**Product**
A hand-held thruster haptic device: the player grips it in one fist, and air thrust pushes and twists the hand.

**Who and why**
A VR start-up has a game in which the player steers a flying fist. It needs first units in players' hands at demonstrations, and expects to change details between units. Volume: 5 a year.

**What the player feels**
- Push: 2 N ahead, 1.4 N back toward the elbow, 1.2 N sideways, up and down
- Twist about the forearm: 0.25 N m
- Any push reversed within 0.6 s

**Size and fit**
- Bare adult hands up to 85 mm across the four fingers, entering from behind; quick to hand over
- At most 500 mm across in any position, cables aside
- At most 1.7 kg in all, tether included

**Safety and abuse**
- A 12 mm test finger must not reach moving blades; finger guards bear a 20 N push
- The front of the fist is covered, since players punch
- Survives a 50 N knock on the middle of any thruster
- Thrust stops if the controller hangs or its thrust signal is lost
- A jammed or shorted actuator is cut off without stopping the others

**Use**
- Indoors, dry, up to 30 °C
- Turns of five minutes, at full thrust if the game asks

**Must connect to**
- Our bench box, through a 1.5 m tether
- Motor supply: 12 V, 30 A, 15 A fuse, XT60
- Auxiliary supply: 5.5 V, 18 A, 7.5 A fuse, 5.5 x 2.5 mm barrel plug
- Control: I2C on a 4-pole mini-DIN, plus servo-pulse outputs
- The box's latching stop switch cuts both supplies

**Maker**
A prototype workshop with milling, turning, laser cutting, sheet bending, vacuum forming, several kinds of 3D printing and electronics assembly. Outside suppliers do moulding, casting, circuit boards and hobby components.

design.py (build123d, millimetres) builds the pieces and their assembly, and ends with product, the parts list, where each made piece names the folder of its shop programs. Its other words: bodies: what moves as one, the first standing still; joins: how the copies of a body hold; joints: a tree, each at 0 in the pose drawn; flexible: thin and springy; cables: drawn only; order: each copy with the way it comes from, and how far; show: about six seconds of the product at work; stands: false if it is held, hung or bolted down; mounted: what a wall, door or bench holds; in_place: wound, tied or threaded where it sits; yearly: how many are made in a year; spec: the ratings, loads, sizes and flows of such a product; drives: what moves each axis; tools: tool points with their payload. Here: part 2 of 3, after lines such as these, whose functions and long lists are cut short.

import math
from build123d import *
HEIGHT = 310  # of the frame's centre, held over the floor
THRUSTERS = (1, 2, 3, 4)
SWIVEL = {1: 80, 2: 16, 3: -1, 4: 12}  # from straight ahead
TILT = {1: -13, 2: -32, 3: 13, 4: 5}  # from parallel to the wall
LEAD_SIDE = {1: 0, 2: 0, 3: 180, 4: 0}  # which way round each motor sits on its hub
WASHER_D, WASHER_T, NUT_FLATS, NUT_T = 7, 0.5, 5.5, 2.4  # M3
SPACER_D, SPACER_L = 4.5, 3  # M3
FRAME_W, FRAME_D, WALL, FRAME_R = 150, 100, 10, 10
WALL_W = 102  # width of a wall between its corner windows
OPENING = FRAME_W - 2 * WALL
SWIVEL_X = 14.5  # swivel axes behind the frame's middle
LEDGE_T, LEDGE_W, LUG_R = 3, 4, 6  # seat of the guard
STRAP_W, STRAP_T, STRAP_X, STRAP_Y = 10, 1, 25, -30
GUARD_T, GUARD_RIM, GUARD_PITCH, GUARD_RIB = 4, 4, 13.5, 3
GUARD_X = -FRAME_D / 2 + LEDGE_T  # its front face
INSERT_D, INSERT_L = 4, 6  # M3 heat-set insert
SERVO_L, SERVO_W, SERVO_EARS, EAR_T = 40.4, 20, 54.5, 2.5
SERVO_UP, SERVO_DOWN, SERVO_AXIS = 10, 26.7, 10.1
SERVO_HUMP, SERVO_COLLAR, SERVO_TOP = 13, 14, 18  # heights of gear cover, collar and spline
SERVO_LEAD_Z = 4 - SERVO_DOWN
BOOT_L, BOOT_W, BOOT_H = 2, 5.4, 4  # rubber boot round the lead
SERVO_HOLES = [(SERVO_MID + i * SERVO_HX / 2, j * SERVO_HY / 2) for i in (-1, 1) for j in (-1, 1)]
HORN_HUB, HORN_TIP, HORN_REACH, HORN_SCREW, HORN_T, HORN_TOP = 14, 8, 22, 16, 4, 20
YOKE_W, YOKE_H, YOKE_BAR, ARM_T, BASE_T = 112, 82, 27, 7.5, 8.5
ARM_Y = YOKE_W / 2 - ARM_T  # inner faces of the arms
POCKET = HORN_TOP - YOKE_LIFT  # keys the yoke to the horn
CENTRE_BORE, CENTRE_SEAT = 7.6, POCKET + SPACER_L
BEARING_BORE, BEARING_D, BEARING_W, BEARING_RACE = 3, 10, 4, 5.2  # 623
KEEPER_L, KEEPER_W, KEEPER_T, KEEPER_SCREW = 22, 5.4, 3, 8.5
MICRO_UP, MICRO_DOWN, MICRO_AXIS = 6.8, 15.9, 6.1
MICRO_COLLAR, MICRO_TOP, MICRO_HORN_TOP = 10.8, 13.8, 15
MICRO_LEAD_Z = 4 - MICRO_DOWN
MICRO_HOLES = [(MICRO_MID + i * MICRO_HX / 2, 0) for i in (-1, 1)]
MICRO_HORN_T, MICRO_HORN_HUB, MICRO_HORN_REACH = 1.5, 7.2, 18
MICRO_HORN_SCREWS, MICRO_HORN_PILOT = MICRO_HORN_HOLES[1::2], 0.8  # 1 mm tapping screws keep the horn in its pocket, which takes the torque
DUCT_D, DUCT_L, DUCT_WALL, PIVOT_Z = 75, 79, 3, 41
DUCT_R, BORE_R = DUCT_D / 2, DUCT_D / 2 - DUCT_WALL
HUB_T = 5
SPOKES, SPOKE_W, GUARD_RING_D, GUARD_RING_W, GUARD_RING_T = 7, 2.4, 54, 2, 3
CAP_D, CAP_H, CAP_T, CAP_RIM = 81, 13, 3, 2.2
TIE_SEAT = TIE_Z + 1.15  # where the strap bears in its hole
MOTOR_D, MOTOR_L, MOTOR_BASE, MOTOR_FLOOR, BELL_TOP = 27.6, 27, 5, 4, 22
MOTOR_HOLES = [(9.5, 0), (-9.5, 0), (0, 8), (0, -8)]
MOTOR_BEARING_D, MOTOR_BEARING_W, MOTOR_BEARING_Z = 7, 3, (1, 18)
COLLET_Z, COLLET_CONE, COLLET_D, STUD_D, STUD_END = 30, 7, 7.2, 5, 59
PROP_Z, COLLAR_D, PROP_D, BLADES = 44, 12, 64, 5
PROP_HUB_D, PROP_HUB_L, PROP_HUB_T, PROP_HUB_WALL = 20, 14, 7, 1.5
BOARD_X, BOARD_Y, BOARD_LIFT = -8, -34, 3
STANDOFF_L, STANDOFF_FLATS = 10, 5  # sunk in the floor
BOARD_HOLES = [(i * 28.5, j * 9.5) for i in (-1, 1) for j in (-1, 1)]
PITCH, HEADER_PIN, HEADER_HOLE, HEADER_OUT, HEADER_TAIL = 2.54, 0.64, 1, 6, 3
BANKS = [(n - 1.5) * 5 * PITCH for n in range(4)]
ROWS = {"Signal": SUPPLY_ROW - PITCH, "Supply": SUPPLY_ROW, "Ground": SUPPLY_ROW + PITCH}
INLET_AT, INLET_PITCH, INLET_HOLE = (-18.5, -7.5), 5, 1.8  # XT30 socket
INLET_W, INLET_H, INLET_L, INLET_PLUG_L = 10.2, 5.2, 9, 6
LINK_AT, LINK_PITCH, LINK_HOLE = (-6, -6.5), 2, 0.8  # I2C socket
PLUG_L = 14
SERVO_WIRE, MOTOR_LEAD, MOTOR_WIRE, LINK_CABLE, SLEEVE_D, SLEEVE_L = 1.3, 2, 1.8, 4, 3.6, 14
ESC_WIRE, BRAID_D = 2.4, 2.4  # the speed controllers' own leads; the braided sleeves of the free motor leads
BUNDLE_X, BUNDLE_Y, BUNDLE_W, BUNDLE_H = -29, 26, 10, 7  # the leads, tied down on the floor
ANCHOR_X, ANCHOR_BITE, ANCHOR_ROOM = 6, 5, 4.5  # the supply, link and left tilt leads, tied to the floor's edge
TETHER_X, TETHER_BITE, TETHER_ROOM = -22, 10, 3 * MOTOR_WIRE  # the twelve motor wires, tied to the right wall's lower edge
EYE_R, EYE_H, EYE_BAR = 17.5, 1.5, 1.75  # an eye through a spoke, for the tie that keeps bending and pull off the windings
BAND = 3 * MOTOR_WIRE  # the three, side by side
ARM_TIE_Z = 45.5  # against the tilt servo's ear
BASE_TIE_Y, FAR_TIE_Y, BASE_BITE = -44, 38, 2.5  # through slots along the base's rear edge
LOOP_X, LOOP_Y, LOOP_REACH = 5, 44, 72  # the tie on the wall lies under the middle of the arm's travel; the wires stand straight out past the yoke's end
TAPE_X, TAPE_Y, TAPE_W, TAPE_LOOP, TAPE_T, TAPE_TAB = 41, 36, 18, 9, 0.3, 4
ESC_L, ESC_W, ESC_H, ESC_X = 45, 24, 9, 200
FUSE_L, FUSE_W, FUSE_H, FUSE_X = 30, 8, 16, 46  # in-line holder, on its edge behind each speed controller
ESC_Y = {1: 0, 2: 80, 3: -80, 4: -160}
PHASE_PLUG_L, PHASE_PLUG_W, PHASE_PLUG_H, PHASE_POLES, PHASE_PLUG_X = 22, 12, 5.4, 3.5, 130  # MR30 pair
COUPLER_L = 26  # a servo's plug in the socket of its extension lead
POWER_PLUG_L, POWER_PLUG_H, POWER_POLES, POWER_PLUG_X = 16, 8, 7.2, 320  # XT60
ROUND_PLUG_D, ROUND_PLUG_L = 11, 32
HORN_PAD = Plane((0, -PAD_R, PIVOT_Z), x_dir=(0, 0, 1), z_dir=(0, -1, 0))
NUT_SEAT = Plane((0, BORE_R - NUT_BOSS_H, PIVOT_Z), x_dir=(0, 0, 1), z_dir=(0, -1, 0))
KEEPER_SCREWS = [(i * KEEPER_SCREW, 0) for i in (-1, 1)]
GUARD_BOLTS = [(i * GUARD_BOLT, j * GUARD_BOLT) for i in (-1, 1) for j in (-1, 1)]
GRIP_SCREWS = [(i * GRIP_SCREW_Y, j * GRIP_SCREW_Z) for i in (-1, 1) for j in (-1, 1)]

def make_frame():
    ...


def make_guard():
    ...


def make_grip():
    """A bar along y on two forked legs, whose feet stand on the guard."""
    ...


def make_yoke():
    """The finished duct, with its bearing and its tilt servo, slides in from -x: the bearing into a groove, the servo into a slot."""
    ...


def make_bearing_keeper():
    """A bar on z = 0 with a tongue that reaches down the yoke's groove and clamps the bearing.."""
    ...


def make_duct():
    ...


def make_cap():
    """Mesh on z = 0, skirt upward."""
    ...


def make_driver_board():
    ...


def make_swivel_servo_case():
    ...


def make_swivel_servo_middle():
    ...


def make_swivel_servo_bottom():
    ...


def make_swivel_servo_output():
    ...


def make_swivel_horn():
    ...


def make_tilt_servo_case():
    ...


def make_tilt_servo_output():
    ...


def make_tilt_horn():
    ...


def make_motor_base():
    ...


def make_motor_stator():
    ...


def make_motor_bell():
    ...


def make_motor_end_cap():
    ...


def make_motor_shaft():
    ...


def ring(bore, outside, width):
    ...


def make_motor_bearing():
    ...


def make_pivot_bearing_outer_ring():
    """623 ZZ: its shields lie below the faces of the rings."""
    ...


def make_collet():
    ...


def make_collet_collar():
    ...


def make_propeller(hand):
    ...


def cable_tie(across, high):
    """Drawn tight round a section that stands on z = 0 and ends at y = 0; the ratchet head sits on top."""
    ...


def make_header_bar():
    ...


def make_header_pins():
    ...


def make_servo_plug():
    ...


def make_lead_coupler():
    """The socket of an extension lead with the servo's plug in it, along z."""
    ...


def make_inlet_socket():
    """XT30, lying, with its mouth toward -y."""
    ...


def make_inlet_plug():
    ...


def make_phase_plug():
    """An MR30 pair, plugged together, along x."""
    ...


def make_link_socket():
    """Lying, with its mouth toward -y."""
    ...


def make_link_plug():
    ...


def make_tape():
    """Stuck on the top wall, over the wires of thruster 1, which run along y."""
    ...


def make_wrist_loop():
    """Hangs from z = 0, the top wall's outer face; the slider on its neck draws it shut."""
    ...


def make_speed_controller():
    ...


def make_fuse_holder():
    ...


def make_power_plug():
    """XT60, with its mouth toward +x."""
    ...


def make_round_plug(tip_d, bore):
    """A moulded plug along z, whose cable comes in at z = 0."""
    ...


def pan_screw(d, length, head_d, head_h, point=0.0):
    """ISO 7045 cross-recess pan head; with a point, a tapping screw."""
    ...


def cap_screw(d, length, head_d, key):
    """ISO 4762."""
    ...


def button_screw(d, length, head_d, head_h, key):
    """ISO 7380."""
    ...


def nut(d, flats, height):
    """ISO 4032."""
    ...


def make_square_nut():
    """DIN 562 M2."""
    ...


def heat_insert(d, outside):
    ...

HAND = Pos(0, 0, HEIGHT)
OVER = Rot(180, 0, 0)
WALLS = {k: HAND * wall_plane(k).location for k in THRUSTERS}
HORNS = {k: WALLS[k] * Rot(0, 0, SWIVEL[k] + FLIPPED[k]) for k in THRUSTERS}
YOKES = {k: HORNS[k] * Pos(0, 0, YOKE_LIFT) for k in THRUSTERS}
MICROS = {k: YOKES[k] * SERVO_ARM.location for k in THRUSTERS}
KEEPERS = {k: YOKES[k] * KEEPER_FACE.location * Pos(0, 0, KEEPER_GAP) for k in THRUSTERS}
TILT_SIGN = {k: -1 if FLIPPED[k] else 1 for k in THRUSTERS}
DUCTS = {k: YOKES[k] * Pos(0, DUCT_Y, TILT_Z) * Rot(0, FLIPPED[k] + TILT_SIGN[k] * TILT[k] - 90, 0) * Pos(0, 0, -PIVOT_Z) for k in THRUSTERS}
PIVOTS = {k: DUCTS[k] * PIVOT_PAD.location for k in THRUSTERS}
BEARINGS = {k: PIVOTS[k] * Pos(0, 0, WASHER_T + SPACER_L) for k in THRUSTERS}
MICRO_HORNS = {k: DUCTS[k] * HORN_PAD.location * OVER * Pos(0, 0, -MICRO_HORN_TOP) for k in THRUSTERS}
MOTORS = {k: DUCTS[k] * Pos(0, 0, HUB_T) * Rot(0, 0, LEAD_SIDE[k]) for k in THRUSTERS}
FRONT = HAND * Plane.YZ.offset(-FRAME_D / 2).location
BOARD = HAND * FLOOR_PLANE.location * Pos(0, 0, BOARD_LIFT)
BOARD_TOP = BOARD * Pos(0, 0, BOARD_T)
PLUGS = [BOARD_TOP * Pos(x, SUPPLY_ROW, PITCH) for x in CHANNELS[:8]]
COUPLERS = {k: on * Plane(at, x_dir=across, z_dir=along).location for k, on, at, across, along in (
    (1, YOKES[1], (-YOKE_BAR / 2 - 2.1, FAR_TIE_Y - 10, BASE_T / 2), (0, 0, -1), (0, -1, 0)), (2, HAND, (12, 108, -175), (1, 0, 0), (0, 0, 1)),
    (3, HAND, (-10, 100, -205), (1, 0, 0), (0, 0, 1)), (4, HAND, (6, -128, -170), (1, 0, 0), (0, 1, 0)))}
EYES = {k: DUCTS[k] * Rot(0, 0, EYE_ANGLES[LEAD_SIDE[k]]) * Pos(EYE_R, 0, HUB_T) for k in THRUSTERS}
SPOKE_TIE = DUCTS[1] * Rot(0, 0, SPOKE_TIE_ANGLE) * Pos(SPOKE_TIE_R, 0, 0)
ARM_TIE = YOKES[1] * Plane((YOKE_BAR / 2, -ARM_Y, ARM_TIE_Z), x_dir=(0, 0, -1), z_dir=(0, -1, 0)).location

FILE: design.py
BASE_TIES = [YOKES[1] * Plane((BASE_BITE - YOKE_BAR / 2, y, 0), x_dir=(0, 1, 0), z_dir=(-1, 0, 0)).location for y in (BASE_TIE_Y, FAR_TIE_Y)]
TAPE = HAND * Pos(TAPE_X, TAPE_Y, FRAME_W / 2)
ESCS = {k: Pos(ESC_X, ESC_Y[k], 0) for k in THRUSTERS}
FUSES = {k: ESCS[k] * Pos(FUSE_X, 7, 0) for k in THRUSTERS}
PHASE_PLUGS = {k: Pos(PHASE_PLUG_X, ESC_Y[k], PHASE_PLUG_H / 2) for k in THRUSTERS}
THROTTLE_PLUGS = {k: Pos(POWER_PLUG_X + 3 * PLUG_L, ESC_Y[k], (PITCH - 0.04) / 2) * Rot(0, -90, 0) for k in THRUSTERS}
POWER_PLUG = Pos(POWER_PLUG_X, sum(ESC_Y.values()) / len(ESC_Y), 0)
BARREL_PLUG = HAND * Pos(-44, -92, -165) * Rot(172, 0, 0)
CONTROL_PLUG = Pos(-30, -115, ROUND_PLUG_D / 2) * Rot(90, 0, 0)

if __name__ == "__main__":
    yoke, duct, cap, keeper, tie = make_yoke(), make_duct(), make_cap(), make_bearing_keeper(), cable_tie(CAP_D / 2 - BORE_R + 0.05, DUCT_L + CAP_T - TIE_SEAT)
    servo, middle, bottom = make_swivel_servo_case(), make_swivel_servo_middle(), make_swivel_servo_bottom()
    output, horn = make_swivel_servo_output(), make_swivel_horn()
    micro, micro_output, micro_horn = make_tilt_servo_case(), make_tilt_servo_output(), make_tilt_horn()
    base, stator, bell, end_cap = make_motor_base(), make_motor_stator(), make_motor_bell(), make_motor_end_cap()
    shaft, motor_bearing = make_motor_shaft(), make_motor_bearing()
    collet, collar, coupler, phase_plug, fuse = make_collet(), make_collet_collar(), make_lead_coupler(), make_phase_plug(), make_fuse_holder()
    right_hand, left_hand = make_propeller(1), make_propeller(-1)
    outer_ring, inner_ring = make_pivot_bearing_outer_ring(), ring(BEARING_BORE, BEARING_RACE, BEARING_W)
    bar, pins, plug, insert, esc = make_header_bar(), make_header_pins(), make_servo_plug(), heat_insert(3, INSERT_D), make_speed_controller()
    washer, spacer, standoff = ring(3.2, WASHER_D, WASHER_T), ring(3.2, SPACER_D, SPACER_L), nut(2.5, STANDOFF_FLATS, STANDOFF_L)
    m2_nut, m3_nut, m4_nut, m5_nut = make_square_nut(), nut(3, NUT_FLATS, NUT_T), nut(4, 7, 3.2), nut(STUD_D, 8, 4.7)
    m2x5, m2x12, m25x6, m4x16 = pan_screw(2, 5, 4, 1.6), pan_screw(2, 12, 4, 1.6), pan_screw(2.5, 6, 5, 2.1), pan_screw(4, 16, 8, 3.1)
    m3x8, m3x12, m3x30 = (pan_screw(3, length, 5.6, 2.4) for length in (8, 12, 30))
    m3x10, button, pivot_screw = cap_screw(3, 10, 5.5, 2.5), *(button_screw(3, length, 5.7, 1.65, 2) for length in (10, 12))
    horn_screw, keeper_screw = pan_screw(1, 6, 1.9, 0.8, point=MICRO_HORN_PILOT), pan_screw(2.2, 9.5, 4.2, 1.8, point=1.7)
    assembly = Compound(children=[
        HAND * make_frame(),  # Frame-1
        FRONT * Pos(0, 0, LEDGE_T) * make_guard(),  # Guard-1
        *[FRONT * Pos(*at) * OVER * m4x16 for at in GUARD_BOLTS],  # Guard screw
        *[FRONT * Pos(*at, LEDGE_T + GUARD_T) * m4_nut for at in GUARD_BOLTS],  # Guard nut
        HAND * Pos(GUARD_X + GUARD_T, 0, 0) * make_grip(),  # Grip-1
        *[FRONT * Pos(*at, LEDGE_T + GUARD_T) * OVER * insert for at in GRIP_SCREWS],  # Grip insert
        *[FRONT * Pos(*at) * OVER * m3x12 for at in GRIP_SCREWS],  # Grip screw
        BOARD * make_driver_board(),  # Driver board-1
        *[BOARD * Pos(*at, -STANDOFF_L) * Rot(0, 0, 30) * standoff for at in BOARD_HOLES],  # Standoff
        *[BOARD_TOP * Pos(*at) * m25x6 for at in BOARD_HOLES],  # Board screw
        *[BOARD * Pos(*at, -BOARD_LIFT - WALL) * OVER * m25x6 for at in BOARD_HOLES],  # Board screw
        *[BOARD_TOP * Pos(x, ROWS["Signal"]) * bar for x in BANKS],  # Signal header
        *[BOARD_TOP * Pos(x, ROWS["Supply"]) * bar for x in BANKS],  # Supply header
        *[BOARD_TOP * Pos(x, ROWS["Ground"]) * bar for x in BANKS],  # Ground header
        *[BOARD_TOP * Pos(x, ROWS["Signal"]) * pins for x in BANKS],  # Signal pins
        *[BOARD_TOP * Pos(x, ROWS["Supply"]) * pins for x in BANKS],  # Supply pins
        *[BOARD_TOP * Pos(x, ROWS["Ground"]) * pins for x in BANKS],  # Ground pins
        BOARD_TOP * Pos(*INLET_AT) * make_inlet_socket(),  # Inlet socket-1
        BOARD_TOP * Pos(*INLET_AT) * make_inlet_plug(),  # Inlet plug-1
        BOARD_TOP * Pos(*LINK_AT) * make_link_socket(),  # Link socket-1
        BOARD_TOP * Pos(*LINK_AT) * make_link_plug(),  # Link plug-1
        *[place * plug for place in PLUGS],  # Servo plug
        *[WALLS[k] * servo for k in THRUSTERS],  # Swivel servo case
        *[WALLS[k] * middle for k in THRUSTERS],  # Swivel servo middle case
        *[WALLS[k] * bottom for k in THRUSTERS],  # Swivel servo bottom cover
        *[HORNS[k] * output for k in THRUSTERS],  # Swivel servo output
        *[HORNS[k] * horn for k in THRUSTERS],  # Swivel horn
        *[WALLS[k] * Pos(*at, EAR_T) * washer for k in THRUSTERS for at in SERVO_HOLES],  # Servo washer
        *[WALLS[k] * Pos(*at, EAR_T + WASHER_T) * m3x30 for k in THRUSTERS for at in SERVO_HOLES],  # Servo screw
        *[WALLS[k] * Pos(*at, NUT_T * (at in SERVO_HOLES[:2]) - WALL) * OVER * m3_nut for k in THRUSTERS for at in SERVO_HOLES],  # Servo nut
        *[YOKES[k] * yoke for k in THRUSTERS],  # Yoke
        *[YOKES[k] * Pos(0, 0, POCKET) * spacer for k in THRUSTERS],  # Yoke spacer
        *[YOKES[k] * Pos(0, 0, CENTRE_SEAT) * washer for k in THRUSTERS],  # Yoke centre washer
        *[YOKES[k] * Pos(0, 0, CENTRE_SEAT + WASHER_T) * button for k in THRUSTERS],  # Yoke centre screw
        *[YOKES[k] * Pos(0, -HORN_SCREW, BASE_T) * washer for k in THRUSTERS],  # Yoke washer
        *[YOKES[k] * Pos(0, -HORN_SCREW, BASE_T + WASHER_T) * m3x10 for k in THRUSTERS],  # Yoke screw
        *[BEARINGS[k] * outer_ring for k in THRUSTERS],  # Pivot bearing outer ring
        *[BEARINGS[k] * inner_ring for k in THRUSTERS],  # Pivot bearing inner ring
        *[KEEPERS[k] * keeper for k in THRUSTERS],  # Bearing keeper
        *[KEEPERS[k] * Pos(*at, KEEPER_T) * keeper_screw for k in THRUSTERS for at in KEEPER_SCREWS],  # Keeper screw
        *[MICROS[k] * micro for k in THRUSTERS],  # Tilt servo case
        *[MICRO_HORNS[k] * micro_output for k in THRUSTERS],  # Tilt servo output
        *[MICRO_HORNS[k] * micro_horn for k in THRUSTERS],  # Tilt horn
        *[MICRO_HORNS[k] * Pos(0, 0, MICRO_HORN_TOP) * m2x5 for k in THRUSTERS],  # Tilt centre screw
        *[MICROS[k] * Pos(*at, -ARM_T) * OVER * m2x12 for k in THRUSTERS for at in MICRO_HOLES],  # Tilt servo screw
        *[MICROS[k] * Pos(*at, EAR_T) * m2_nut for k in THRUSTERS for at in MICRO_HOLES],  # Tilt servo nut
        *[DUCTS[k] * duct for k in THRUSTERS],  # Duct
        *[DUCTS[k] * HORN_PAD.location * Pos(*at, MICRO_HORN_T) * horn_screw for k in THRUSTERS for at in MICRO_HORN_SCREWS],  # Tilt horn screw
        *[DUCTS[k] * NUT_SEAT.location * Pos(0, 0, -NUT_T) * Rot(0, 0, 30) * m3_nut for k in THRUSTERS],  # Pivot nut
        *[PIVOTS[k] * washer for k in THRUSTERS],  # Pivot washer
        *[PIVOTS[k] * Pos(0, 0, WASHER_T) * spacer for k in THRUSTERS],  # Pivot spacer
        *[BEARINGS[k] * Pos(0, 0, BEARING_W) * pivot_screw for k in THRUSTERS],  # Pivot screw
        *[DUCTS[k] * Pos(0, 0, DUCT_L + CAP_T) * OVER * cap for k in THRUSTERS],  # Cap
        *[DUCTS[k] * Rot(0, 0, side) * Pos(0, CAP_D / 2, TIE_SEAT) * tie for k in THRUSTERS for side in (0, 180)],  # Cap tie
        *[MOTORS[k] * base for k in THRUSTERS],  # Motor base
        *[MOTORS[k] * stator for k in THRUSTERS],  # Motor stator
        *[MOTORS[k] * Pos(0, 0, z) * motor_bearing for k in THRUSTERS for z in MOTOR_BEARING_Z],  # Motor bearing
        *[MOTORS[k] * bell for k in THRUSTERS],  # Motor bell
        *[MOTORS[k] * end_cap for k in THRUSTERS],  # Motor end cap
        *[MOTORS[k] * shaft for k in THRUSTERS],  # Motor shaft
        *[DUCTS[k] * Pos(*at) * OVER * m3x8 for k in THRUSTERS for at in MOTOR_HOLES],  # Motor screw
        *[MOTORS[k] * collet for k in THRUSTERS],  # Collet
        *[MOTORS[k] * collar for k in THRUSTERS],  # Collet collar
        *[MOTORS[k] * Pos(0, 0, PROP_Z) * right_hand for k in (1, 3)],  # Right-hand propeller
        *[MOTORS[k] * Pos(0, 0, PROP_Z) * left_hand for k in (2, 4)],  # Left-hand propeller
        *[MOTORS[k] * Pos(0, 0, PROP_Z + PROP_HUB_T) * m5_nut for k in THRUSTERS],  # Propeller nut
        TAPE * make_tape(),  # Tape-1
        WALLS[1] * Pos(STRAP_X, STRAP_Y, 0) * make_wrist_loop(),  # Wrist loop-1
        HAND * Pos(BUNDLE_X + BUNDLE_W / 2, BUNDLE_Y, -FRAME_W / 2) * Rot(0, 0, -90) * cable_tie(BUNDLE_W, WALL + BUNDLE_H),  # Bundle tie-1
        HAND * Pos(ANCHOR_X, -WALL_W / 2 - ANCHOR_ROOM, -OPENING / 2) * OVER * cable_tie(ANCHOR_BITE + ANCHOR_ROOM, WALL),  # Anchor tie-1
        HAND * Pos(TETHER_X, FRAME_W / 2 + TETHER_ROOM, -WALL_W / 2) * cable_tie(WALL + TETHER_ROOM, TETHER_BITE),  # Tether tie-1
        *[EYES[k] * Rot(0, 0, LEAD_SIDE[k]) * Pos(0, SPOKE_W / 2 + 3 * MOTOR_LEAD, -EYE_BAR) * cable_tie(SPOKE_W + 3 * MOTOR_LEAD, EYE_BAR + MOTOR_LEAD) for k in THRUSTERS],  # Lead tie
        SPOKE_TIE * Pos(0, BAND / 2, -MOTOR_WIRE) * cable_tie(BAND, HUB_T + MOTOR_WIRE),  # Spoke tie-1
        ARM_TIE * cable_tie(YOKE_BAR + MOTOR_WIRE, ARM_T),  # Arm tie-1
        *[place * cable_tie(BASE_T, BASE_BITE + SERVO_WIRE + MOTOR_WIRE) for place in BASE_TIES],  # Base tie
        WALLS[1] * Pos(LOOP_X - BAND / 2, LOOP_Y, -WALL) * Rot(0, 0, 90) * cable_tie(BAND, WALL + MOTOR_WIRE + SERVO_WIRE),  # Loop tie-1
        *[COUPLERS[k] * coupler for k in THRUSTERS],  # Lead coupler
        *[PHASE_PLUGS[k] * phase_plug for k in THRUSTERS],  # Phase plug
        *[ESCS[k] * esc for k in THRUSTERS],  # Speed controller
        *[FUSES[k] * fuse for k in THRUSTERS],  # Fuse holder
        *[THROTTLE_PLUGS[k] * plug for k in THRUSTERS],  # Throttle plug
        POWER_PLUG * make_power_plug(),  # Motor supply plug-1
        BARREL_PLUG * make_round_plug(5.5, 2.5),  # Servo supply plug-1
        CONTROL_PLUG * make_round_plug(9, 7),  # Controller plug-1
    ])


def point(place, *at):
    return [round(v, 3) for v in (place * Pos(*at)).position]


def way(place, *along):
    return [round(v, 6) for v in (place * Pos(*along)).position - place.position]


def copies(name, k, each=1):
    """The copies of a piece that belong to thruster k."""
    return [f"{name}-{(k - 1) * each + n + 1}" for n in range(each)]


def numbered(name, count):
    return copies(name, 1, count)


def of(k, *names):
    return [f"{name}-{k}" for name in names]


def propeller(k):
    return f"{'Right' if k % 2 else 'Left'}-hand propeller-{(k + 1) // 2}"


def tapped(d, pitch, start, end, male=False):
    return {"male": male, "d": d, "pitch": pitch, "from": start, "to": end}


def put(what, place, along, travel):
    return {"put": what, "from": way(place, *along), "travel": travel}


def led(what, place, *moves):
    return {"put": what, "path": [way(place, *move) for move in moves]}


UP, DOWN = (0, 0, 1), (0, 0, -1)


def board_steps():
    strips = [of(n + 1, f"{row} header", f"{row} pins") for row in ROWS for n in range(len(BANKS))]
    return [
        {"group": "board", "steps": [
            {"put": ["Driver board-1"]},
            *[put(strip, BOARD, UP, 15) for strip in strips],
            put(["Inlet socket-1", "Link socket-1"], BOARD, UP, 15),
            put(copies("Board screw", 1, 4), BOARD, UP, 15),
            put(numbered("Standoff", 4), BOARD, DOWN, 10)]},
        led(["@board"], BOARD, (0, 0, 15), (110, 0, 0)),
        put(copies("Board screw", 2, 4), BOARD, DOWN, 10),
    ]


def thruster_steps(k):
    wall, yoke_at, micro_at, duct_at = WALLS[k], YOKES[k], MICROS[k], DUCTS[k]
    return [
        put(of(k, "Swivel horn"), wall, UP, 15),
        put(of(k, "Yoke"), wall, UP, 20),
        put(of(k, "Yoke spacer", "Yoke washer"), wall, UP, 15),
        put(of(k, "Yoke centre washer", "Yoke screw"), wall, UP, 15),
        put(of(k, "Yoke centre screw"), wall, UP, 15),
        {"group": f"tilt servo {k}", "steps": [
            {"put": of(k, "Tilt servo case", "Tilt servo output")},
            put(of(k, "Tilt horn"), micro_at, UP, 10),
            put(of(k, "Tilt centre screw"), micro_at, UP, 10)]},
        {"group": f"motor {k}", "steps": [  # the bell is held while the nut draws the collet shut
            {"put": of(k, "Motor base", "Motor stator", "Motor bell", "Motor end cap", "Motor shaft") + copies("Motor bearing", k, 2)},
            put(of(k, "Collet"), duct_at, UP, 20),
            put(of(k, "Collet collar"), duct_at, UP, 35),
            put([propeller(k)], duct_at, UP, 25),
            put(of(k, "Propeller nut"), duct_at, UP, 15)]},
        {"group": f"duct {k}", "steps": [
            {"put": of(k, "Duct")},
            led(of(k, "Pivot nut"), duct_at, (0, -15, 0), (0, 0, 50)),
            put(of(k, "Pivot washer"), PIVOTS[k], UP, 10),
            put(of(k, "Pivot spacer"), PIVOTS[k], UP, 10),
            put(of(k, "Pivot bearing outer ring", "Pivot bearing inner ring"), PIVOTS[k], UP, 10),
            put(of(k, "Pivot screw"), PIVOTS[k], UP, 15),
            put([f"@tilt servo {k}"], micro_at, DOWN, 10),
            put(copies("Tilt horn screw", k, 2), micro_at, DOWN, 10),
            put([f"@motor {k}"], duct_at, UP, 90),
            put(copies("Motor screw", k, 4), duct_at, DOWN, 12),
            {"put": DUCT_TIES[k], "in_place": "tied"}]},
        put([f"@duct {k}"], yoke_at, (-1, 0, 0), 80),
        put(of(k, "Bearing keeper"), KEEPERS[k], UP, 15),
        put(copies("Keeper screw", k, 2), KEEPERS[k], UP, 12),
        put(copies("Tilt servo nut", k, 2), micro_at, (0, -1, 0), 50),
        put(copies("Tilt servo screw", k, 2), micro_at, DOWN, 20),
        put(of(k, "Cap"), duct_at, UP, 20),
        {"put": copies("Cap tie", k, 2), "in_place": "tied"},
    ]


def swivel_servo_steps(k):
    return [
        put(of(k, "Swivel servo case", "Swivel servo middle case", "Swivel servo bottom cover", "Swivel servo output"), WALLS[k], UP, 35),
        put(copies("Servo washer", k, 4), WALLS[k], UP, 15),
        put(copies("Servo screw", k, 4), WALLS[k], UP, 35),
        led(copies("Servo nut", k, 4), WALLS[k], (0, 0, -24), (0, 28, 0), (90, 0, 0)),
    ]


def steer(swivel, tilt):
    """Joint values that bring each thruster to these angles from straight ahead."""
    return {**{f"swivel {k}": s - SWIVEL[k] for k, s in zip(THRUSTERS, swivel)}, **{f"tilt {k}": TILT_SIGN[k] * (t - TILT[k]) for k, t in zip(THRUSTERS, tilt)}}


def thrust(turns):
    return {f"rotor {k}": 360 * turns * (1 if k % 2 else -1) for k in THRUSTERS}


def run(body, place, *points, flat=None):
    """Stations of a cable that move with one body: x, y, z, then the heading where it is held. Wires abreast lie square to flat."""
    return [(body, (place * Pos(*at[:3])).position, at[3:] and Vector(way(place, *at[3:])).normalized(), flat and Vector(way(place, *flat))) for at in points]


def bend(x, y, r, first, last):
    """Points and headings along a level arc about x, y, from one angle to another."""
    sense = 1 if last > first else -1
    angles = [math.radians(a) for a in range(first, last + sense, 45 * sense)]
    return [(x + r * math.cos(a), y + r * math.sin(a), 0, -sense * math.sin(a), sense * math.cos(a), 0) for a in angles]


def headings(stations, start=None, end=None):
    legs = [(b[1] - a[1]).normalized() for a, b in zip(stations, stations[1:])]
    free = [Vector(start or legs[0]), *[(a + b).normalized() for a, b in zip(legs, legs[1:])], Vector(end or legs[-1])]
    return [station[2] or along for station, along in zip(stations, free)]


def wire(d, colour, stations, start=None, end=None, ways=None):
    ways = ways or headings(stations, start, end)
    return {"d": d, "finish": f"{INSULATION[colour]} plastic", "through": [[body, [round(v, 2) for v in at], [round(v, 3) for v in along]] for (body, at, *_), along in zip(stations, ways)]}


def servo_lead(colours, stations, start, end, first, last):
    """Three wires side by side, signal first; first and last are the steps from wire to wire at its two ends."""
    ways, sides = headings(stations, start, end), [Vector(last).normalized()]
    for (*_, flat), along in zip(stations[-2:0:-1], ways[-2:0:-1]):
        sides.insert(0, (flat.cross(along) if flat else sides[0] - along * sides[0].dot(along)).normalized())
    sides = [Vector(first), *(side * SERVO_WIRE for side in sides[:-1]), Vector(last)]
    return [wire(SERVO_WIRE, colour, [(body, at + side * n) for (body, at, *_), side in zip(stations, sides)], ways=ways) for n, colour in zip((-1, 0, 1), colours)]


def abreast(stations, n):
    """The stations of wire n of a motor's three, from those of the middle one."""
    return [(body, at + flat.cross(along).normalized() * MOTOR_WIRE * (1 - n), along, flat) for (body, at, _, flat), along in zip(stations, headings(stations))]


def into_plug(channel, side=1):
    """Up beside the plug and over into it, in front of the fingers and below them."""
    arch = [(0, side * ARCH_R * (1 + math.cos(math.radians(a))), PLUG_L + ARCH_R * math.sin(math.radians(a))) for a in (0, 60, 120)]
    return run("frame", PLUGS[channel], *arch, (0, 0, PLUG_L - 1))


def to_board(channel):
    """In at the lower right window, and along the floor through the tie."""
    x, z = BUNDLE_X + 2 * (-1) ** (channel + 1), -62.6 + channel / 2.6
    rise = (BUNDLE_X + 1 + channel, -12.5, -55)
    return run("frame", HAND, (-2 * channel, 69, -59), (x + 4, 48, z), (x, BUNDLE_Y + 3, z), (x, 10, z), (x, -3, z), rise) + into_plug(channel)


def swivel_lead(k):
    stations = run("frame", WALLS[k], (SERVO_AXIS + BOOT_L - 0.5, 0, SERVO_LEAD_Z), (SERVO_AXIS + 10, 0, SERVO_LEAD_Z)) + run("frame", HAND, *SWIVEL_WAYS[k])
    return servo_lead(("white", "red", "black"), stations + to_board(k - 1), way(WALLS[k], 1, 0, 0), DOWN, way(WALLS[k], 0, SERVO_WIRE, 0), (0, PITCH, 0))


def swivel_loop(off_base, off_wall):
    """The top thruster: out through the tie on the yoke's base, round a free loop, in through the tie on the wall, and round into the tape."""
    stations = run("yoke 1", YOKES[1], *[(-YOKE_BAR / 2 - off_base, y, BASE_T / 2, 0, -1, 0) for y in (BASE_TIE_Y + 3, -LOOP_REACH)], flat=(1, 0, 0))
    for flat, at in SWIVEL_BIGHT:
        stations += run("frame", WALLS[1] * Pos(Vector(flat).normalized() * off_wall), at, flat=flat)
    turn = bend(LOOP_X + TURN_R, TAPE_Y - TAPE_W / 2, TURN_R, 180, 360)
    stations += run("frame", WALLS[1] * Pos(0, 0, off_wall), (LOOP_X, LOOP_Y + 6, 0, 0, -1, 0), *turn, flat=UP)
    return stations + run("frame", TAPE, (0, TAPE_W / 2 + 6, off_wall, 0, 1, 0), flat=UP)


def tilt_loop():
    """The top thruster: from the spoke's tie out along the tilt axis, round a free loop to the tie on the arm, and down to the base."""
    edge = -(YOKE_BAR + MOTOR_WIRE) / 2
    down = [(edge, -ARM_Y - ARM_T / 2, ARM_TIE_Z + step, 0, 0, -1) for step in (2, -2)]
    down += [(edge - SERVO_WIRE, y, z, 0, v, w) for y, z, _, v, w, _ in bend(BASE_TIE_Y + 3, BASE_T / 2 + TURN_R, TURN_R, 45, -45)]
    return [station for flat, at in TILT_BIGHT for station in run("yoke 1", YOKES[1], at, flat=flat)] + run("yoke 1", YOKES[1], *down, flat=(1, 0, 0))


def tilt_lead(k):
    """The servo's own lead, and the extension lead that it is plugged into."""
    on_yoke, free, extension = TILT_WAYS[k]
    colours, along, across = ("orange", "red", "brown"), way(COUPLERS[k], *UP), way(COUPLERS[k], PITCH, 0, 0)
    body = "yoke 1" if k == 1 else "frame"
    own = run(f"yoke {k}", MICROS[k], (MICRO_AXIS - 0.5, 0, MICRO_LEAD_Z)) + run(f"yoke {k}", YOKES[k], *on_yoke) + run("frame", HAND, *free) + run(body, COUPLERS[k], (0, 0, 1))
    further = run(body, COUPLERS[k], (0, 0, COUPLER_L - 1))
    if k == 1:  # its coupler lies between the two ties on the yoke, and the extension goes round the loop with the motor's wires
        further += swivel_loop(SERVO_WIRE / 2, MOTOR_WIRE + SERVO_WIRE / 2)
    further += run("frame", HAND, *extension) + (to_board(3 + k) if k < 4 else into_plug(3 + k, -1))
    return servo_lead(colours, own, way(MICROS[k], 1, 0, 0), along, way(MICROS[k], 0, SERVO_WIRE, 0), across) + servo_lead(colours, further, along, DOWN, across, (0, PITCH, 0))


def throttle_lead(k):
    stations = run("frame", ESCS[k], (ESC_L / 2, 0, ESC_H / 2), (POWER_PLUG_X - ESC_X - 25, 0, 14)) + run("frame", THROTTLE_PLUGS[k], (0, 0, PLUG_L - 1))
    return servo_lead(("white", "red", "black"), stations, (1, 0, 0), (1, 0, 0), (0, SERVO_WIRE, 0), (0, PITCH, 0))


def tether(k, n):
    """A motor wire runs forward through the tie on the right wall, which takes the tether's pull, and down to its plug."""
    y, z, fan = FRAME_W / 2 + MOTOR_WIRE * (n + 0.5), MOTOR_WIRE * (k - 0.5) - WALL_W / 2, MOTOR_WIRE * (5 - k)
    x = TETHER_X - 28 + fan
    stations = run("frame", HAND, (TETHER_X + 36, y, z), (TETHER_X + 8, y, z), (TETHER_X - 2, y, z), (x + 5, y, z - 7), (x, y, -80), (x, y, -230))
    stations += run("frame", Pos(), (x + 22, y - 10, 22 - fan), (30, (y + ESC_Y[k]) / 2, 2 * MOTOR_WIRE))
    return stations + run("frame", PHASE_PLUGS[k], (-PHASE_PLUG_L / 2, PHASE_POLES * (n - 1), 0))


def top_wire(n):
    """From the spoke's tie to the tape. The red wire goes round the cap and the boss's arm, and joins the others on the yoke's base, before the swivel's loop."""
    half = MOTOR_WIRE / 2
    stations = abreast(run("duct 1", SPOKE_TIE, (-5, 0, -half, 1, 0, 0), (6, 0, -half, 1, 0, 0), flat=UP), n)
    stations += abreast(tilt_loop(), n) if n else run("duct 1", DUCTS[1], *RED_ON_DUCT) + run("yoke 1", YOKES[1], *RED_ON_YOKE)
    return stations + abreast(swivel_loop(half + SERVO_WIRE, half), n)


def phase(k, n):
    """A motor lead, through its tie and out between the spokes; the wire that is spliced to it under a sleeve and goes to the frame; the speed controller's lead."""
    before, after, loop = PHASE_WAYS[k][n]
    side, aside = (-1, 6.2 - MOTOR_LEAD * n) if LEAD_SIDE[k] else (1, 1.2 + MOTOR_LEAD * n)  # where it lies in the tie, from the spoke's middle
    lead = run(f"duct {k}", MOTORS[k] * Rot(0, 0, 135), (11, MOTOR_LEAD * (n - 1), 1.4, 1, -0.1 * side, 0))
    lead += run(f"duct {k}", EYES[k], (0, side * aside, MOTOR_LEAD / 2, 1, 0.3 * side, -0.1), (7.4 - aside / 4, side * (aside + 3.3), -HUB_T, 0.2, 0.2 * side, -1))
    rider = f"duct {k}" if k % 2 else f"yoke {k}"  # at the sides the leads hang behind the yoke, and stay there as the duct tilts
    lead += run(rider, HAND, *before)
    long = lead[-1:] + run(rider, HAND, *after) + (top_wire(n) if k == 1 else []) + run("frame", HAND, *loop) + tether(k, n)
    ways = headings(lead + long[1:], end=(1, 0, 0))
    (body, splice, *_), along = lead[-1], ways[len(lead) - 1]
    braid = slice(3, len(lead) + len(after))  # from behind the duct to past the yoke's base
    short = run("frame", PHASE_PLUGS[k], (PHASE_PLUG_L / 2, PHASE_POLES * (n - 1), 0)) + run("frame", ESCS[k], (-ESC_L / 2, 6 * (n - 1), ESC_H / 2))
    return [wire(MOTOR_LEAD, ("red", "black", "yellow")[n], lead, ways=ways),
            wire(SLEEVE_D, "black", [(body, splice - along * SLEEVE_L / 2), (body, splice + along * SLEEVE_L / 2)], ways=[along, along]),
            wire(MOTOR_WIRE, ("red", "black", "green")[n], long, ways=ways[len(lead) - 1:]),
            wire(ESC_WIRE, "black", short, (1, 0, 0), (1, 0, 0)),
            *([wire(BRAID_D, "black", (lead + long[1:])[braid], ways=ways[braid])] if k > 1 else [])]


def supply_wires():
    wires = []
    for pole, colour in ((1, "red"), (-1, "black")):
        for k in THRUSTERS:
            stations = run("frame", ESCS[k], (ESC_L / 2, 7 * pole, ESC_H / 2))
            if pole > 0:  # the fuse sits in the red lead
                stations += run("frame", FUSES[k], (-FUSE_L / 2, 0, ESC_H / 2))
                wires.append(wire(ESC_WIRE, colour, stations, (1, 0, 0), (1, 0, 0)))
                stations = []
            stations += run("frame", FUSES[k], (FUSE_L / 2, 7 * pole - 7, ESC_H / 2, 1, 0, 0)) + run("frame", POWER_PLUG, (0, pole * POWER_POLES / 2, POWER_PLUG_H / 2))
            wires.append(wire(ESC_WIRE, colour, stations, (1, 0, 0), (1, 0, 0)))
        stations = run("frame", BOARD_TOP * Pos(*INLET_AT), (pole * INLET_PITCH / 2, -1.5 - INLET_L - INLET_PLUG_L, INLET_H / 2))
        stations += run("frame", HAND * Pos(0, 0, pole), *SUPPLY_WAY) + run("frame", BARREL_PLUG, (0, pole, 0))
        wires.append(wire(MOTOR_LEAD, "black", stations, (0, -1, 0), way(BARREL_PLUG, *UP)))
    stations = run("frame", BOARD_TOP * Pos(*LINK_AT), (0, -8.5, 2.3)) + run("frame", HAND, *LINK_WAY) + run("frame", CONTROL_PLUG, (0, 0, 0))
    return wires + [wire(LINK_CABLE, "black", stations, (0, -1, 0), (0, -1, 0))]

ARCH_R = 7  # of a servo lead over its plug
INSULATION = {"red": "#e0452c", "black": "#1c1c1e", "yellow": "#f0cc28", "green": "#14806e", "white": "#f0f0f0", "orange": "#f09030", "brown": "#6a3c28"}
# Ways of the leads, from the frame's centre. The swivel leads leave by the rear opening and come back at the lower right window.
SWIVEL_WAYS = {
    1: [(48, 4, 55), (57, 16, 68), (57, 36, 81), (45, 53, 84), (30, 74, 72), (37, 86, 25), (37, 87, -35), (22, 87, -62)],
    2: [(46, 56, -6), (59, 66, -26), (69, 71, -47), (62, 76, -74), (40, 81, -88), (16, 84, -76)],
    3: [(46, 8, -56), (62, 20, -65), (84, 34, -75), (92, 50, -84), (72, 68, -92), (36, 80, -92), (12, 84, -76)],
    4: [(46, -51, -1), (58, -44, -8), (66, -26, -28), (72, -7, -54), (66, 28, -68), (58, 60, -84), (30, 79, -88), (8, 84, -76)],
}
BESIDE_BASE = (YOKE_BAR + SERVO_WIRE) / 2
# Tilt leads: on the yoke, free to the coupler, and the extension lead beyond it. The top one goes round the yoke's base to its rear edge, and turns with it.
TILT_WAYS = {
    1: ([(5, -60, 84), (14, -60, 80), (17, -60, 55), (17, -56, 26), (16, -42, 10), (16, -8, 1), (BESIDE_BASE, 32, 1), (13, 46, -2.5), (0, 52, -3.5), (-13, 49, -3), (-BESIDE_BASE, FAR_TIE_Y, 3, 0, -1, 0)], [],
        [(39, 75, 78), (33, 84, 54), (31, 86, 20), (31, 87, -35), (12, 87, -62)]),
    2: ([(0, -65, 85), (0, -80, 87)], [(26, 160, -150), (22, 146, -206), (14, 119, -215)], [(6, 100, -118), (-8, 86, -80)]),
    3: ([(0, -63, 88), (0, -68, 110)], [(10, 68, -262), (0, 86, -296), (-9, 99, -262)], [(-12, 94, -130), (-14, 86, -78)]),
    4: ([(0, -65, 84), (0, -79, 81), (0, -104, 72)], [(4, -148, -150), (0, -159, -198), (3, -150, -217), (6, -141, -200), (6, -139, -180)],
        [(-6, -80, -168), (-8, -74, -148), (3, -75, -108), (23, -69, -86), (23, -56, -73), (12, -53.4, -70.5), (2, -53.8, -70.5), (-5, -54, -62), (-8, -43, -53)]),
}
# The top thruster's loops: the way that the wires face, and a station. The tilt's is on the yoke, outside the duct's sweep; the swivel's on the wall, outside the yoke's
TILT_BIGHT = [((1, 0.5, 0), (-46, -60, 74, 0.6, -1, 0.1)), ((0, 1, 0.3), (-35, -66, 74, 1, 0, -0.2)), ((0.7, 0.5, 1), (-22, -61, 66, 1, 0.8, -1))]
SWIVEL_BIGHT = [((-1, 0.3, 0), (-74, 54, 15, 0.4, 1, -0.3)), ((0, 1, 1), (-24, 82, 4, 1, 0, 0))]
TURN_R = (TAPE_X - SWIVEL_X - LOOP_X) / 2
RED_ON_DUCT = [(12, -47, 5), (16, -44, 18), (17, -37, 32), (17, -37, 50), (14, -44, 68), (11, -43, 81), (5, -31, 87), (-1, -4, 88), (-5, 24, 87)]
RED_ON_YOKE = [(44, 62, 62), (20, 61, 52), (-12, 58, 35), (-18, 56, 22), (-17, 51, 8), (-BESIDE_BASE - (SERVO_WIRE + MOTOR_WIRE) / 2, FAR_TIE_Y, 2.4, -0.1, -1, 0), (-19.5, 22, 2), (-18, -10, 2)]
# The left motor's wires are held on both sides of the bottom thruster; their loop hangs deep enough to stay under it in every pose
LEFT_BIGHT = [[(x + n * MOTOR_WIRE, y, z + n * MOTOR_WIRE) for x, y, z in ((96, -16, -240), (92, -44, -288), (66, -58, -300), (48, -30, -300), (58, 16, -298), (80, 48, -276), (86, 56, -226))] for n in range(3)]
# Motor phases, from the frame's centre: to the splice, on with it, and along the frame or in a free loop to the tether's tie
PHASE_WAYS = {
    1: [([(33, 41, 199), (21, 43, 212), (12, 43, 225)], [(-1, 42, 231), (-10, 44, 221), (0, 45, 207), (15, 46, 191), (16, 47, 171)],
         [(38.6, 73.5, 73.5, 0, 1, -1), (40, 79, 20), (40, 79, -20), (32, 77, -42)]),
        ([(36, 42, 202), (33, 44, 216), (25, 43, 230)], [(11, 44, 234), (3, 47, 218), (11, 43, 191), (13, 45, 173)],
         [(41, 73.5, 73.5, 0, 1, -1), (43, 81, 20), (43, 81, -20), (34, 79, -43)]),
        ([(37, 39, 202), (44, 39, 216), (40, 41, 230), (29, 44, 236)], [(15, 48, 229), (10, 50, 211), (7, 41, 190), (10, 44, 175)],
         [(44, 72, 79), (53, 98, 67), (74, 108, 46), (80, 103, -10), (80, 68, -33), (80, 56, -62), (80, 59, -114), (66, 68, -156), (46, 80, -140), (38, 82, -80), (31, 81, -56)])],
    2: [([(64, 207, 13), (70, 216, -4)], [(72, 202, -44)], [(80, 150, -110), (84, 116, -190), (76, 98, -238), (58, 86, -218), (48, 77, -120), (37, 76, -62)]),
        ([(60, 208, 7), (66, 215, -10)], [(69, 199, -46)], [(79, 147, -110), (84, 119, -190), (76, 101, -240), (58, 89, -220), (48, 80, -120), (37, 79, -62)]),
        ([(62, 210, 2), (71, 218, -14)], [(76, 205, -46)], [(84, 158, -112), (86, 123, -190), (76, 104, -242), (58, 92, -222), (48, 83, -120), (37, 82, -62)])],
    3: [([(74, 5, -161), (84, -4, -171)], [(89, -7, -192)], [(88, 6, -226), (76, 44, -228), (62, 66, -180), (52, 76, -116), (39, 76, -59)]),
        ([(74, 2, -166), (85, -2, -177)], [(89, -3, -195)], [(88, 9, -226), (76, 47, -228), (62, 69, -180), (52, 79, -116), (39, 79, -59)]),
        ([(73, 1, -167), (81, -6, -178)], [(87, -8, -197)], [(88, 6, -229), (76, 50, -230), (62, 72, -180), (52, 82, -116), (39, 82, -59)])],
    4: [([(72, -145, 35), (84, -138, 34), (88, -124, 13)], [(87, -108, -14)], [(84, -74, -42), (88, -45, -59), (94, -21, -97), (96, -14, -134), (97, -10, -176), *LEFT_BIGHT[0], (74, 52, -172), (56, 75, -112), (41, 76, -56)]),
        ([(72, -144, 31), (84, -136, 29), (88, -117, 0)], [(86, -103, -21)], [(82, -72, -42), (85, -44, -60), (93, -19, -95), (95, -11, -134), (97, -7, -175), *LEFT_BIGHT[1], (74, 55, -172), (56, 78, -112), (41, 79, -56)]),
        ([(72, -144, 27), (84, -143, 19), (88, -140, 5), (88, -129, -3)], [(76, -109, -20)], [(58, -76, -53), (60, -34, -81), (72, -13, -93), (82, 4, -118), (92, -2, -160), *LEFT_BIGHT[2], (74, 58, -174), (56, 81, -112), (41, 82, -56)])],
}
SUPPLY_WAY = [(-16, -69, -60), (-6, -65, -65), (1, -53.8, -67.5), (11, -53.3, -67.5), (20, -63, -70), (10, -74, -78), (-14, -78, -90), (-32, -83, -125)]
LINK_WAY = [(-18, -68, -54), (-33, -84, -64), (-40, -75, -80), (-27, -55, -82), (-1, -53.4, -73), (13, -53.4, -73), (30, -62, -81), (30, -69, -97), (4, -73, -114), (-8, -71, -148), (-20, -72, -188), (-28, -76, -238), (-30, -86, 18 - HEIGHT)]
CABLES = [*(w for k in THRUSTERS for w in swivel_lead(k) + tilt_lead(k) + throttle_lead(k) + phase(k, 0) + phase(k, 1) + phase(k, 2)), *supply_wires()]

SWIVEL_SERVO = "hobby servo standard 60 g, digital, metal gears 275:1, 270 deg, 1.8 N m at 5 V 1.8 A, lead 450 mm"
TILT_SERVO = "hobby servo micro 13 g, metal gears 260:1, 180 deg, 0.18 N m at 4.8 V 0.8 A, lead 250 mm"
MOTOR = "brushless outrunner motor A2212 13T, 1000 KV, 2 to 3 cells, 12.6 V 12 A, shaft 3.17"
ADAPTER = "propeller adapter, collet clamp, 3.17 to M5"
HEADER = "pin header 1x4, 2.54 mm pitch, straight, 3 A"
FRAME_TIES = of(1, "Bundle tie", "Anchor tie", "Tether tie", "Loop tie", "Wrist loop")
YOKE_TIES = ["Arm tie-1", *numbered("Base tie", 2)]
DUCT_TIES = {k: of(k, "Lead tie") + (["Spoke tie-1"] if k == 1 else []) for k in THRUSTERS}
ROW_COLOURS = ("yellow", "red", "black")
WHITE, BLACK, GOLD = "#eceae2 plastic", "#26272b plastic", "#c8862a anodised"

product = {
    "name": "Hand-held thruster haptic device",
    "yearly": 5,
    "pieces": {
        "Frame": {"folder": "frame", "material": "PLA", "finish": WHITE},
        "Guard": {"folder": "guard", "material": "PLA", "finish": WHITE},
        "Grip": {"folder": "grip", "material": "PLA", "finish": WHITE},
        "Yoke": {"folder": "yoke", "material": "PLA", "finish": BLACK},
        "Duct": {"folder": "duct", "material": "PETG", "finish": WHITE},
        "Cap": {"folder": "cap", "material": "PETG", "finish": WHITE},
        "Bearing keeper": {"folder": "bearing_keeper", "material": "PLA", "finish": BLACK},
        "Driver board": {"folder": "driver_board", "material": "FR4", "finish": "black"},
        "Swivel servo case": {"bought": SWIVEL_SERVO, "material": "pa6, glass-filled", "finish": "black plastic", "grams": 22},
        "Swivel servo middle case": {"bought": SWIVEL_SERVO, "material": "aluminium", "finish": "#8c1830 anodised", "grams": 30},
        "Swivel servo bottom cover": {"bought": SWIVEL_SERVO, "material": "pa6, glass-filled", "finish": "black plastic", "grams": 6.8},
        "Swivel servo output": {"bought": SWIVEL_SERVO, "material": "steel", "finish": "steel", "grams": 1.2, "threads": [tapped(3, 0.5, [0, 0, SERVO_TOP], [0, 0, SERVO_TOP - 5])]},
        # The aluminium horn is sold apart from its servo
        "Swivel horn": {"bought": SWIVEL_SERVO, "material": "aluminium", "finish": "black anodised", "grams": 3, "threads": [tapped(3, 0.5, [0, -HORN_SCREW, HORN_TOP], [0, -HORN_SCREW, HORN_TOP - HORN_T])]},
        "Tilt servo case": {"bought": TILT_SERVO, "material": "pa6, glass-filled", "finish": "black plastic", "grams": 12.7},
        "Tilt servo output": {"bought": TILT_SERVO, "material": "brass", "finish": "brass", "grams": 0.7, "threads": [tapped(2, 0.4, [0, 0, MICRO_TOP], [0, 0, MICRO_TOP - 5])]},
        "Tilt horn": {"bought": TILT_SERVO, "material": "pom", "finish": "black plastic", "grams": 0.5},
        "Motor base": {"bought": MOTOR, "material": "aluminium", "finish": GOLD, "grams": 6, "threads": [tapped(3, 0.5, [*at, 0], [*at, MOTOR_FLOOR]) for at in MOTOR_HOLES]},
        "Motor stator": {"bought": MOTOR, "material": "copper on silicon steel", "finish": "copper", "grams": 22},
        "Motor bearing": {"bought": MOTOR, "material": "steel", "finish": "steel", "grams": 0.6},
        "Motor bell": {"bought": MOTOR, "material": "steel", "finish": "chrome", "grams": 15},
        "Motor end cap": {"bought": MOTOR, "material": "aluminium", "finish": GOLD, "grams": 3.2},
        "Motor shaft": {"bought": MOTOR, "material": "steel", "finish": "steel", "grams": 2.6},
        "Collet": {"bought": ADAPTER, "material": "aluminium", "finish": "aluminium", "grams": 1.4, "threads": [tapped(5, 0.8, [0, 0, PROP_Z + 2], [0, 0, STUD_END], male=True)]},
        "Collet collar": {"bought": ADAPTER, "material": "aluminium", "finish": "aluminium", "grams": 1.9},
        "Propeller nut": {"bought": "ISO4032 M5"},  # plain, so that it runs down freely on the open collet
        # The propellers are the rotors of 64 mm ducted fans, whose steep, wide blades suit the slow motor; their camber is left out
        **{f"{hand}-hand propeller": {"bought": f"ducted-fan rotor 64 mm, 5 blades, pitch 115, bore 5, balanced, {hand.lower()}-hand", "material": "PC", "finish": "white plastic", "grams": 6} for hand in ("Right", "Left")},
        "Pivot bearing outer ring": {"bought": "BEARING 623"},
        "Pivot bearing inner ring": {"bought": "BEARING 623"},
        **{name: {"bought": "cable tie 2.5 x 100, nylon, 80 N", "material": "pa66", "finish": "natural white nylon", "grams": 0.2, "flexible": True} for name in ("Cap tie", "Bundle tie", "Anchor tie", "Tether tie", "Lead tie", "Spoke tie", "Loop tie")},
        **{name: {"bought": f"cable tie 2.5 x {length}, nylon, black, 80 N", "material": "pa66", "finish": BLACK, "grams": 0.2, "flexible": True} for name, length in (("Arm tie", 160), ("Base tie", 100))},
        **{f"{row} header": {"bought": f"{HEADER}, {colour}", "material": "pbt", "finish": f"{colour} plastic", "grams": 0.08} for row, colour in zip(ROWS, ROW_COLOURS)},
        **{f"{row} pins": {"bought": f"{HEADER}, {colour}", "material": "brass", "finish": "tin", "grams": 0.16} for row, colour in zip(ROWS, ROW_COLOURS)},
        **{name: {"bought": "XT30 connector, 2 poles, keyed, for a board, 15 A", "material": "pa66", "finish": "yellow plastic", "grams": 1} for name in ("Inlet socket", "Inlet plug")},  # one unit
        "Link socket": {"bought": "JST PH connector, 4 poles, keyed, 2 A", "material": "pa66", "finish": "white plastic", "grams": 0.3},  # one unit with its plug, which pulls out
        "Link plug": {"bought": "JST PH connector, 4 poles, keyed, 2 A", "material": "pa66", "finish": "white plastic", "grams": 0.3},
        **{name: {"bought": "servo plug JR, 3 poles, 2.54 mm, 3 A", "material": "pbt", "finish": "black plastic", "grams": 0.4} for name in ("Servo plug", "Throttle plug")},
        "Lead coupler": {"bought": "in-line plug and socket JR of a servo extension lead, 3 poles, keyed, 3 A", "material": "pbt", "finish": "black plastic", "grams": 1},
        "Phase plug": {"bought": "MR30 plug pair, 3 poles, keyed, 15 A", "material": "pa66", "finish": "yellow plastic", "grams": 2.5},
        "Speed controller": {"bought": "brushless speed controller 30 A, 2 to 4 cells, opto input, sleeved, stops on signal loss and on a blocked rotor", "material": "FR4 in heat-shrink", "finish": "red plastic", "grams": 22},
        "Fuse holder": {"bought": "in-line holder with mini blade fuse 7.5 A", "material": "pa66", "finish": "black plastic", "grams": 6},
        "Motor supply plug": {"bought": "XT60 plug, keyed, 60 A", "material": "pa66", "finish": "yellow plastic", "grams": 4},
        "Servo supply plug": {"bought": "DC barrel plug 5.5 x 2.5, high current, 11 A", "material": "pvc", "finish": "black plastic", "grams": 5},
        "Controller plug": {"bought": "mini-DIN plug, 4 poles, keyed", "material": "pvc", "finish": "black plastic", "grams": 5},
        "Tape": {"bought": "adhesive cloth tape, 18 wide", "material": "fabric", "finish": "#b4dcb4 plastic", "grams": 0.2, "flexible": True},
        "Wrist loop": {"bought": "wrist strap, nylon webbing 10 x 1, with slider", "material": "pa66", "finish": BLACK, "grams": 5, "flexible": True},
        "Standoff": {"bought": "hexagon standoff M2.5 x 10, female-female, 5 across flats, brass", "material": "brass", "finish": "brass", "grams": 1.4,
                     "threads": [tapped(2.5, 0.45, [0, 0, 0], [0, 0, STANDOFF_L])]},
        "Board screw": {"bought": "ISO7045 M2.5x6"},
        "Guard screw": {"bought": "ISO7045 M4x16"},
        "Guard nut": {"bought": "ISO4032 M4"},
        "Grip insert": {"bought": "INSERT M3x6"},
        "Pivot screw": {"bought": "ISO7380 M3x12"},
        "Pivot washer": {"bought": "ISO7089 M3"},
        "Pivot nut": {"bought": "ISO4032 M3"},
        **{name: {"bought": "round spacer M3 x 3, bore 3.2, outside 4.5, brass", "material": "brass", "finish": "brass", "grams": 0.2} for name in ("Pivot spacer", "Yoke spacer")},
        "Keeper screw": {"bought": "TAPPING 2.2x9.5", "finish": "blackened steel"},
        "Grip screw": {"bought": "ISO7045 M3x12"},
        "Servo screw": {"bought": "ISO7045 M3x30"},  # its end stands inside the frame, level with the servo's bottom
        "Servo washer": {"bought": "ISO7089 M3"},
        "Servo nut": {"bought": "ISO4032 M3"},
        "Yoke centre screw": {"bought": "ISO7380 M3x10", "finish": "blackened steel"},
        "Yoke centre washer": {"bought": "ISO7089 M3", "finish": "blackened steel"},
        "Yoke screw": {"bought": "ISO4762 M3x10", "finish": "stainless steel"},
        "Yoke washer": {"bought": "ISO7089 M3"},
        "Tilt centre screw": {"bought": "ISO7045 M2x5"},
        "Tilt servo screw": {"bought": "ISO7045 M2x12"},
        "Tilt servo nut": {"bought": "square nut DIN 562 M2", "material": "steel", "finish": "zinc steel", "grams": 0.12, "threads": [tapped(2, 0.4, [0, 0, 0], [0, 0, 1.2])]},
        "Tilt horn screw": {"bought": "TAPPING 1x6"},
        "Motor screw": {"bought": "ISO7045 M3x8"},
    },
    "bodies": {
        "frame": ["Frame-1"],
        **{f"yoke {k}": of(k, "Yoke", "Swivel servo output", "Swivel horn", "Yoke spacer", "Yoke centre washer", "Yoke centre screw", "Yoke screw", "Yoke washer", "Pivot bearing outer ring", "Bearing keeper", "Tilt servo case")
           + copies("Keeper screw", k, 2) + copies("Tilt servo screw", k, 2) + copies("Tilt servo nut", k, 2) + ([*YOKE_TIES, "Lead coupler-1"] if k == 1 else []) for k in THRUSTERS},
        **{f"duct {k}": of(k, "Duct", "Cap", "Pivot nut", "Pivot washer", "Pivot spacer", "Pivot screw", "Pivot bearing inner ring", "Tilt servo output", "Tilt horn", "Tilt centre screw", "Motor base", "Motor stator")
           + copies("Tilt horn screw", k, 2) + copies("Cap tie", k, 2) + copies("Motor bearing", k, 2) + copies("Motor screw", k, 4) + DUCT_TIES[k] for k in THRUSTERS},
        **{f"rotor {k}": of(k, "Motor bell", "Motor end cap", "Motor shaft", "Collet", "Collet collar", "Propeller nut") + [propeller(k)] for k in THRUSTERS},
    },
    "joins": [
        ["Tape-1", "Frame-1", "glue"],
        *[[tie_copy, "Frame-1", "tie"] for tie_copy in FRAME_TIES],
        *[[tie_copy, "Yoke-1", "tie"] for tie_copy in YOKE_TIES],
        *[[tie_copy, f"Duct-{k}", "tie"] for k in THRUSTERS for tie_copy in DUCT_TIES[k]],
        *[[insert_copy, "Grip-1", "press"] for insert_copy in numbered("Grip insert", 4)],  # melted in
        *[[soldered, "Driver board-1", "solder"] for soldered in ["Inlet socket-1", "Link socket-1", *(strip for row in ROWS for strip in numbered(f"{row} pins", len(BANKS)))]],
        *[[*of(n + 1, f"{row} header", f"{row} pins"), "press"] for n in range(len(BANKS)) for row in ROWS],
        *[[f"Servo plug-{n + 1}", f"{row} pins-{n // 4 + 1}", "press"] for n in range(len(PLUGS)) for row in ROWS],  # spring contacts grip the pins
        *[[*of(k, "Collet", "Motor shaft"), "clamp"] for k in THRUSTERS],
        *[[tie_copy, f"{other}-{k}", "tie"] for k in THRUSTERS for tie_copy in copies("Cap tie", k, 2) for other in ("Cap", "Duct")],
    ],
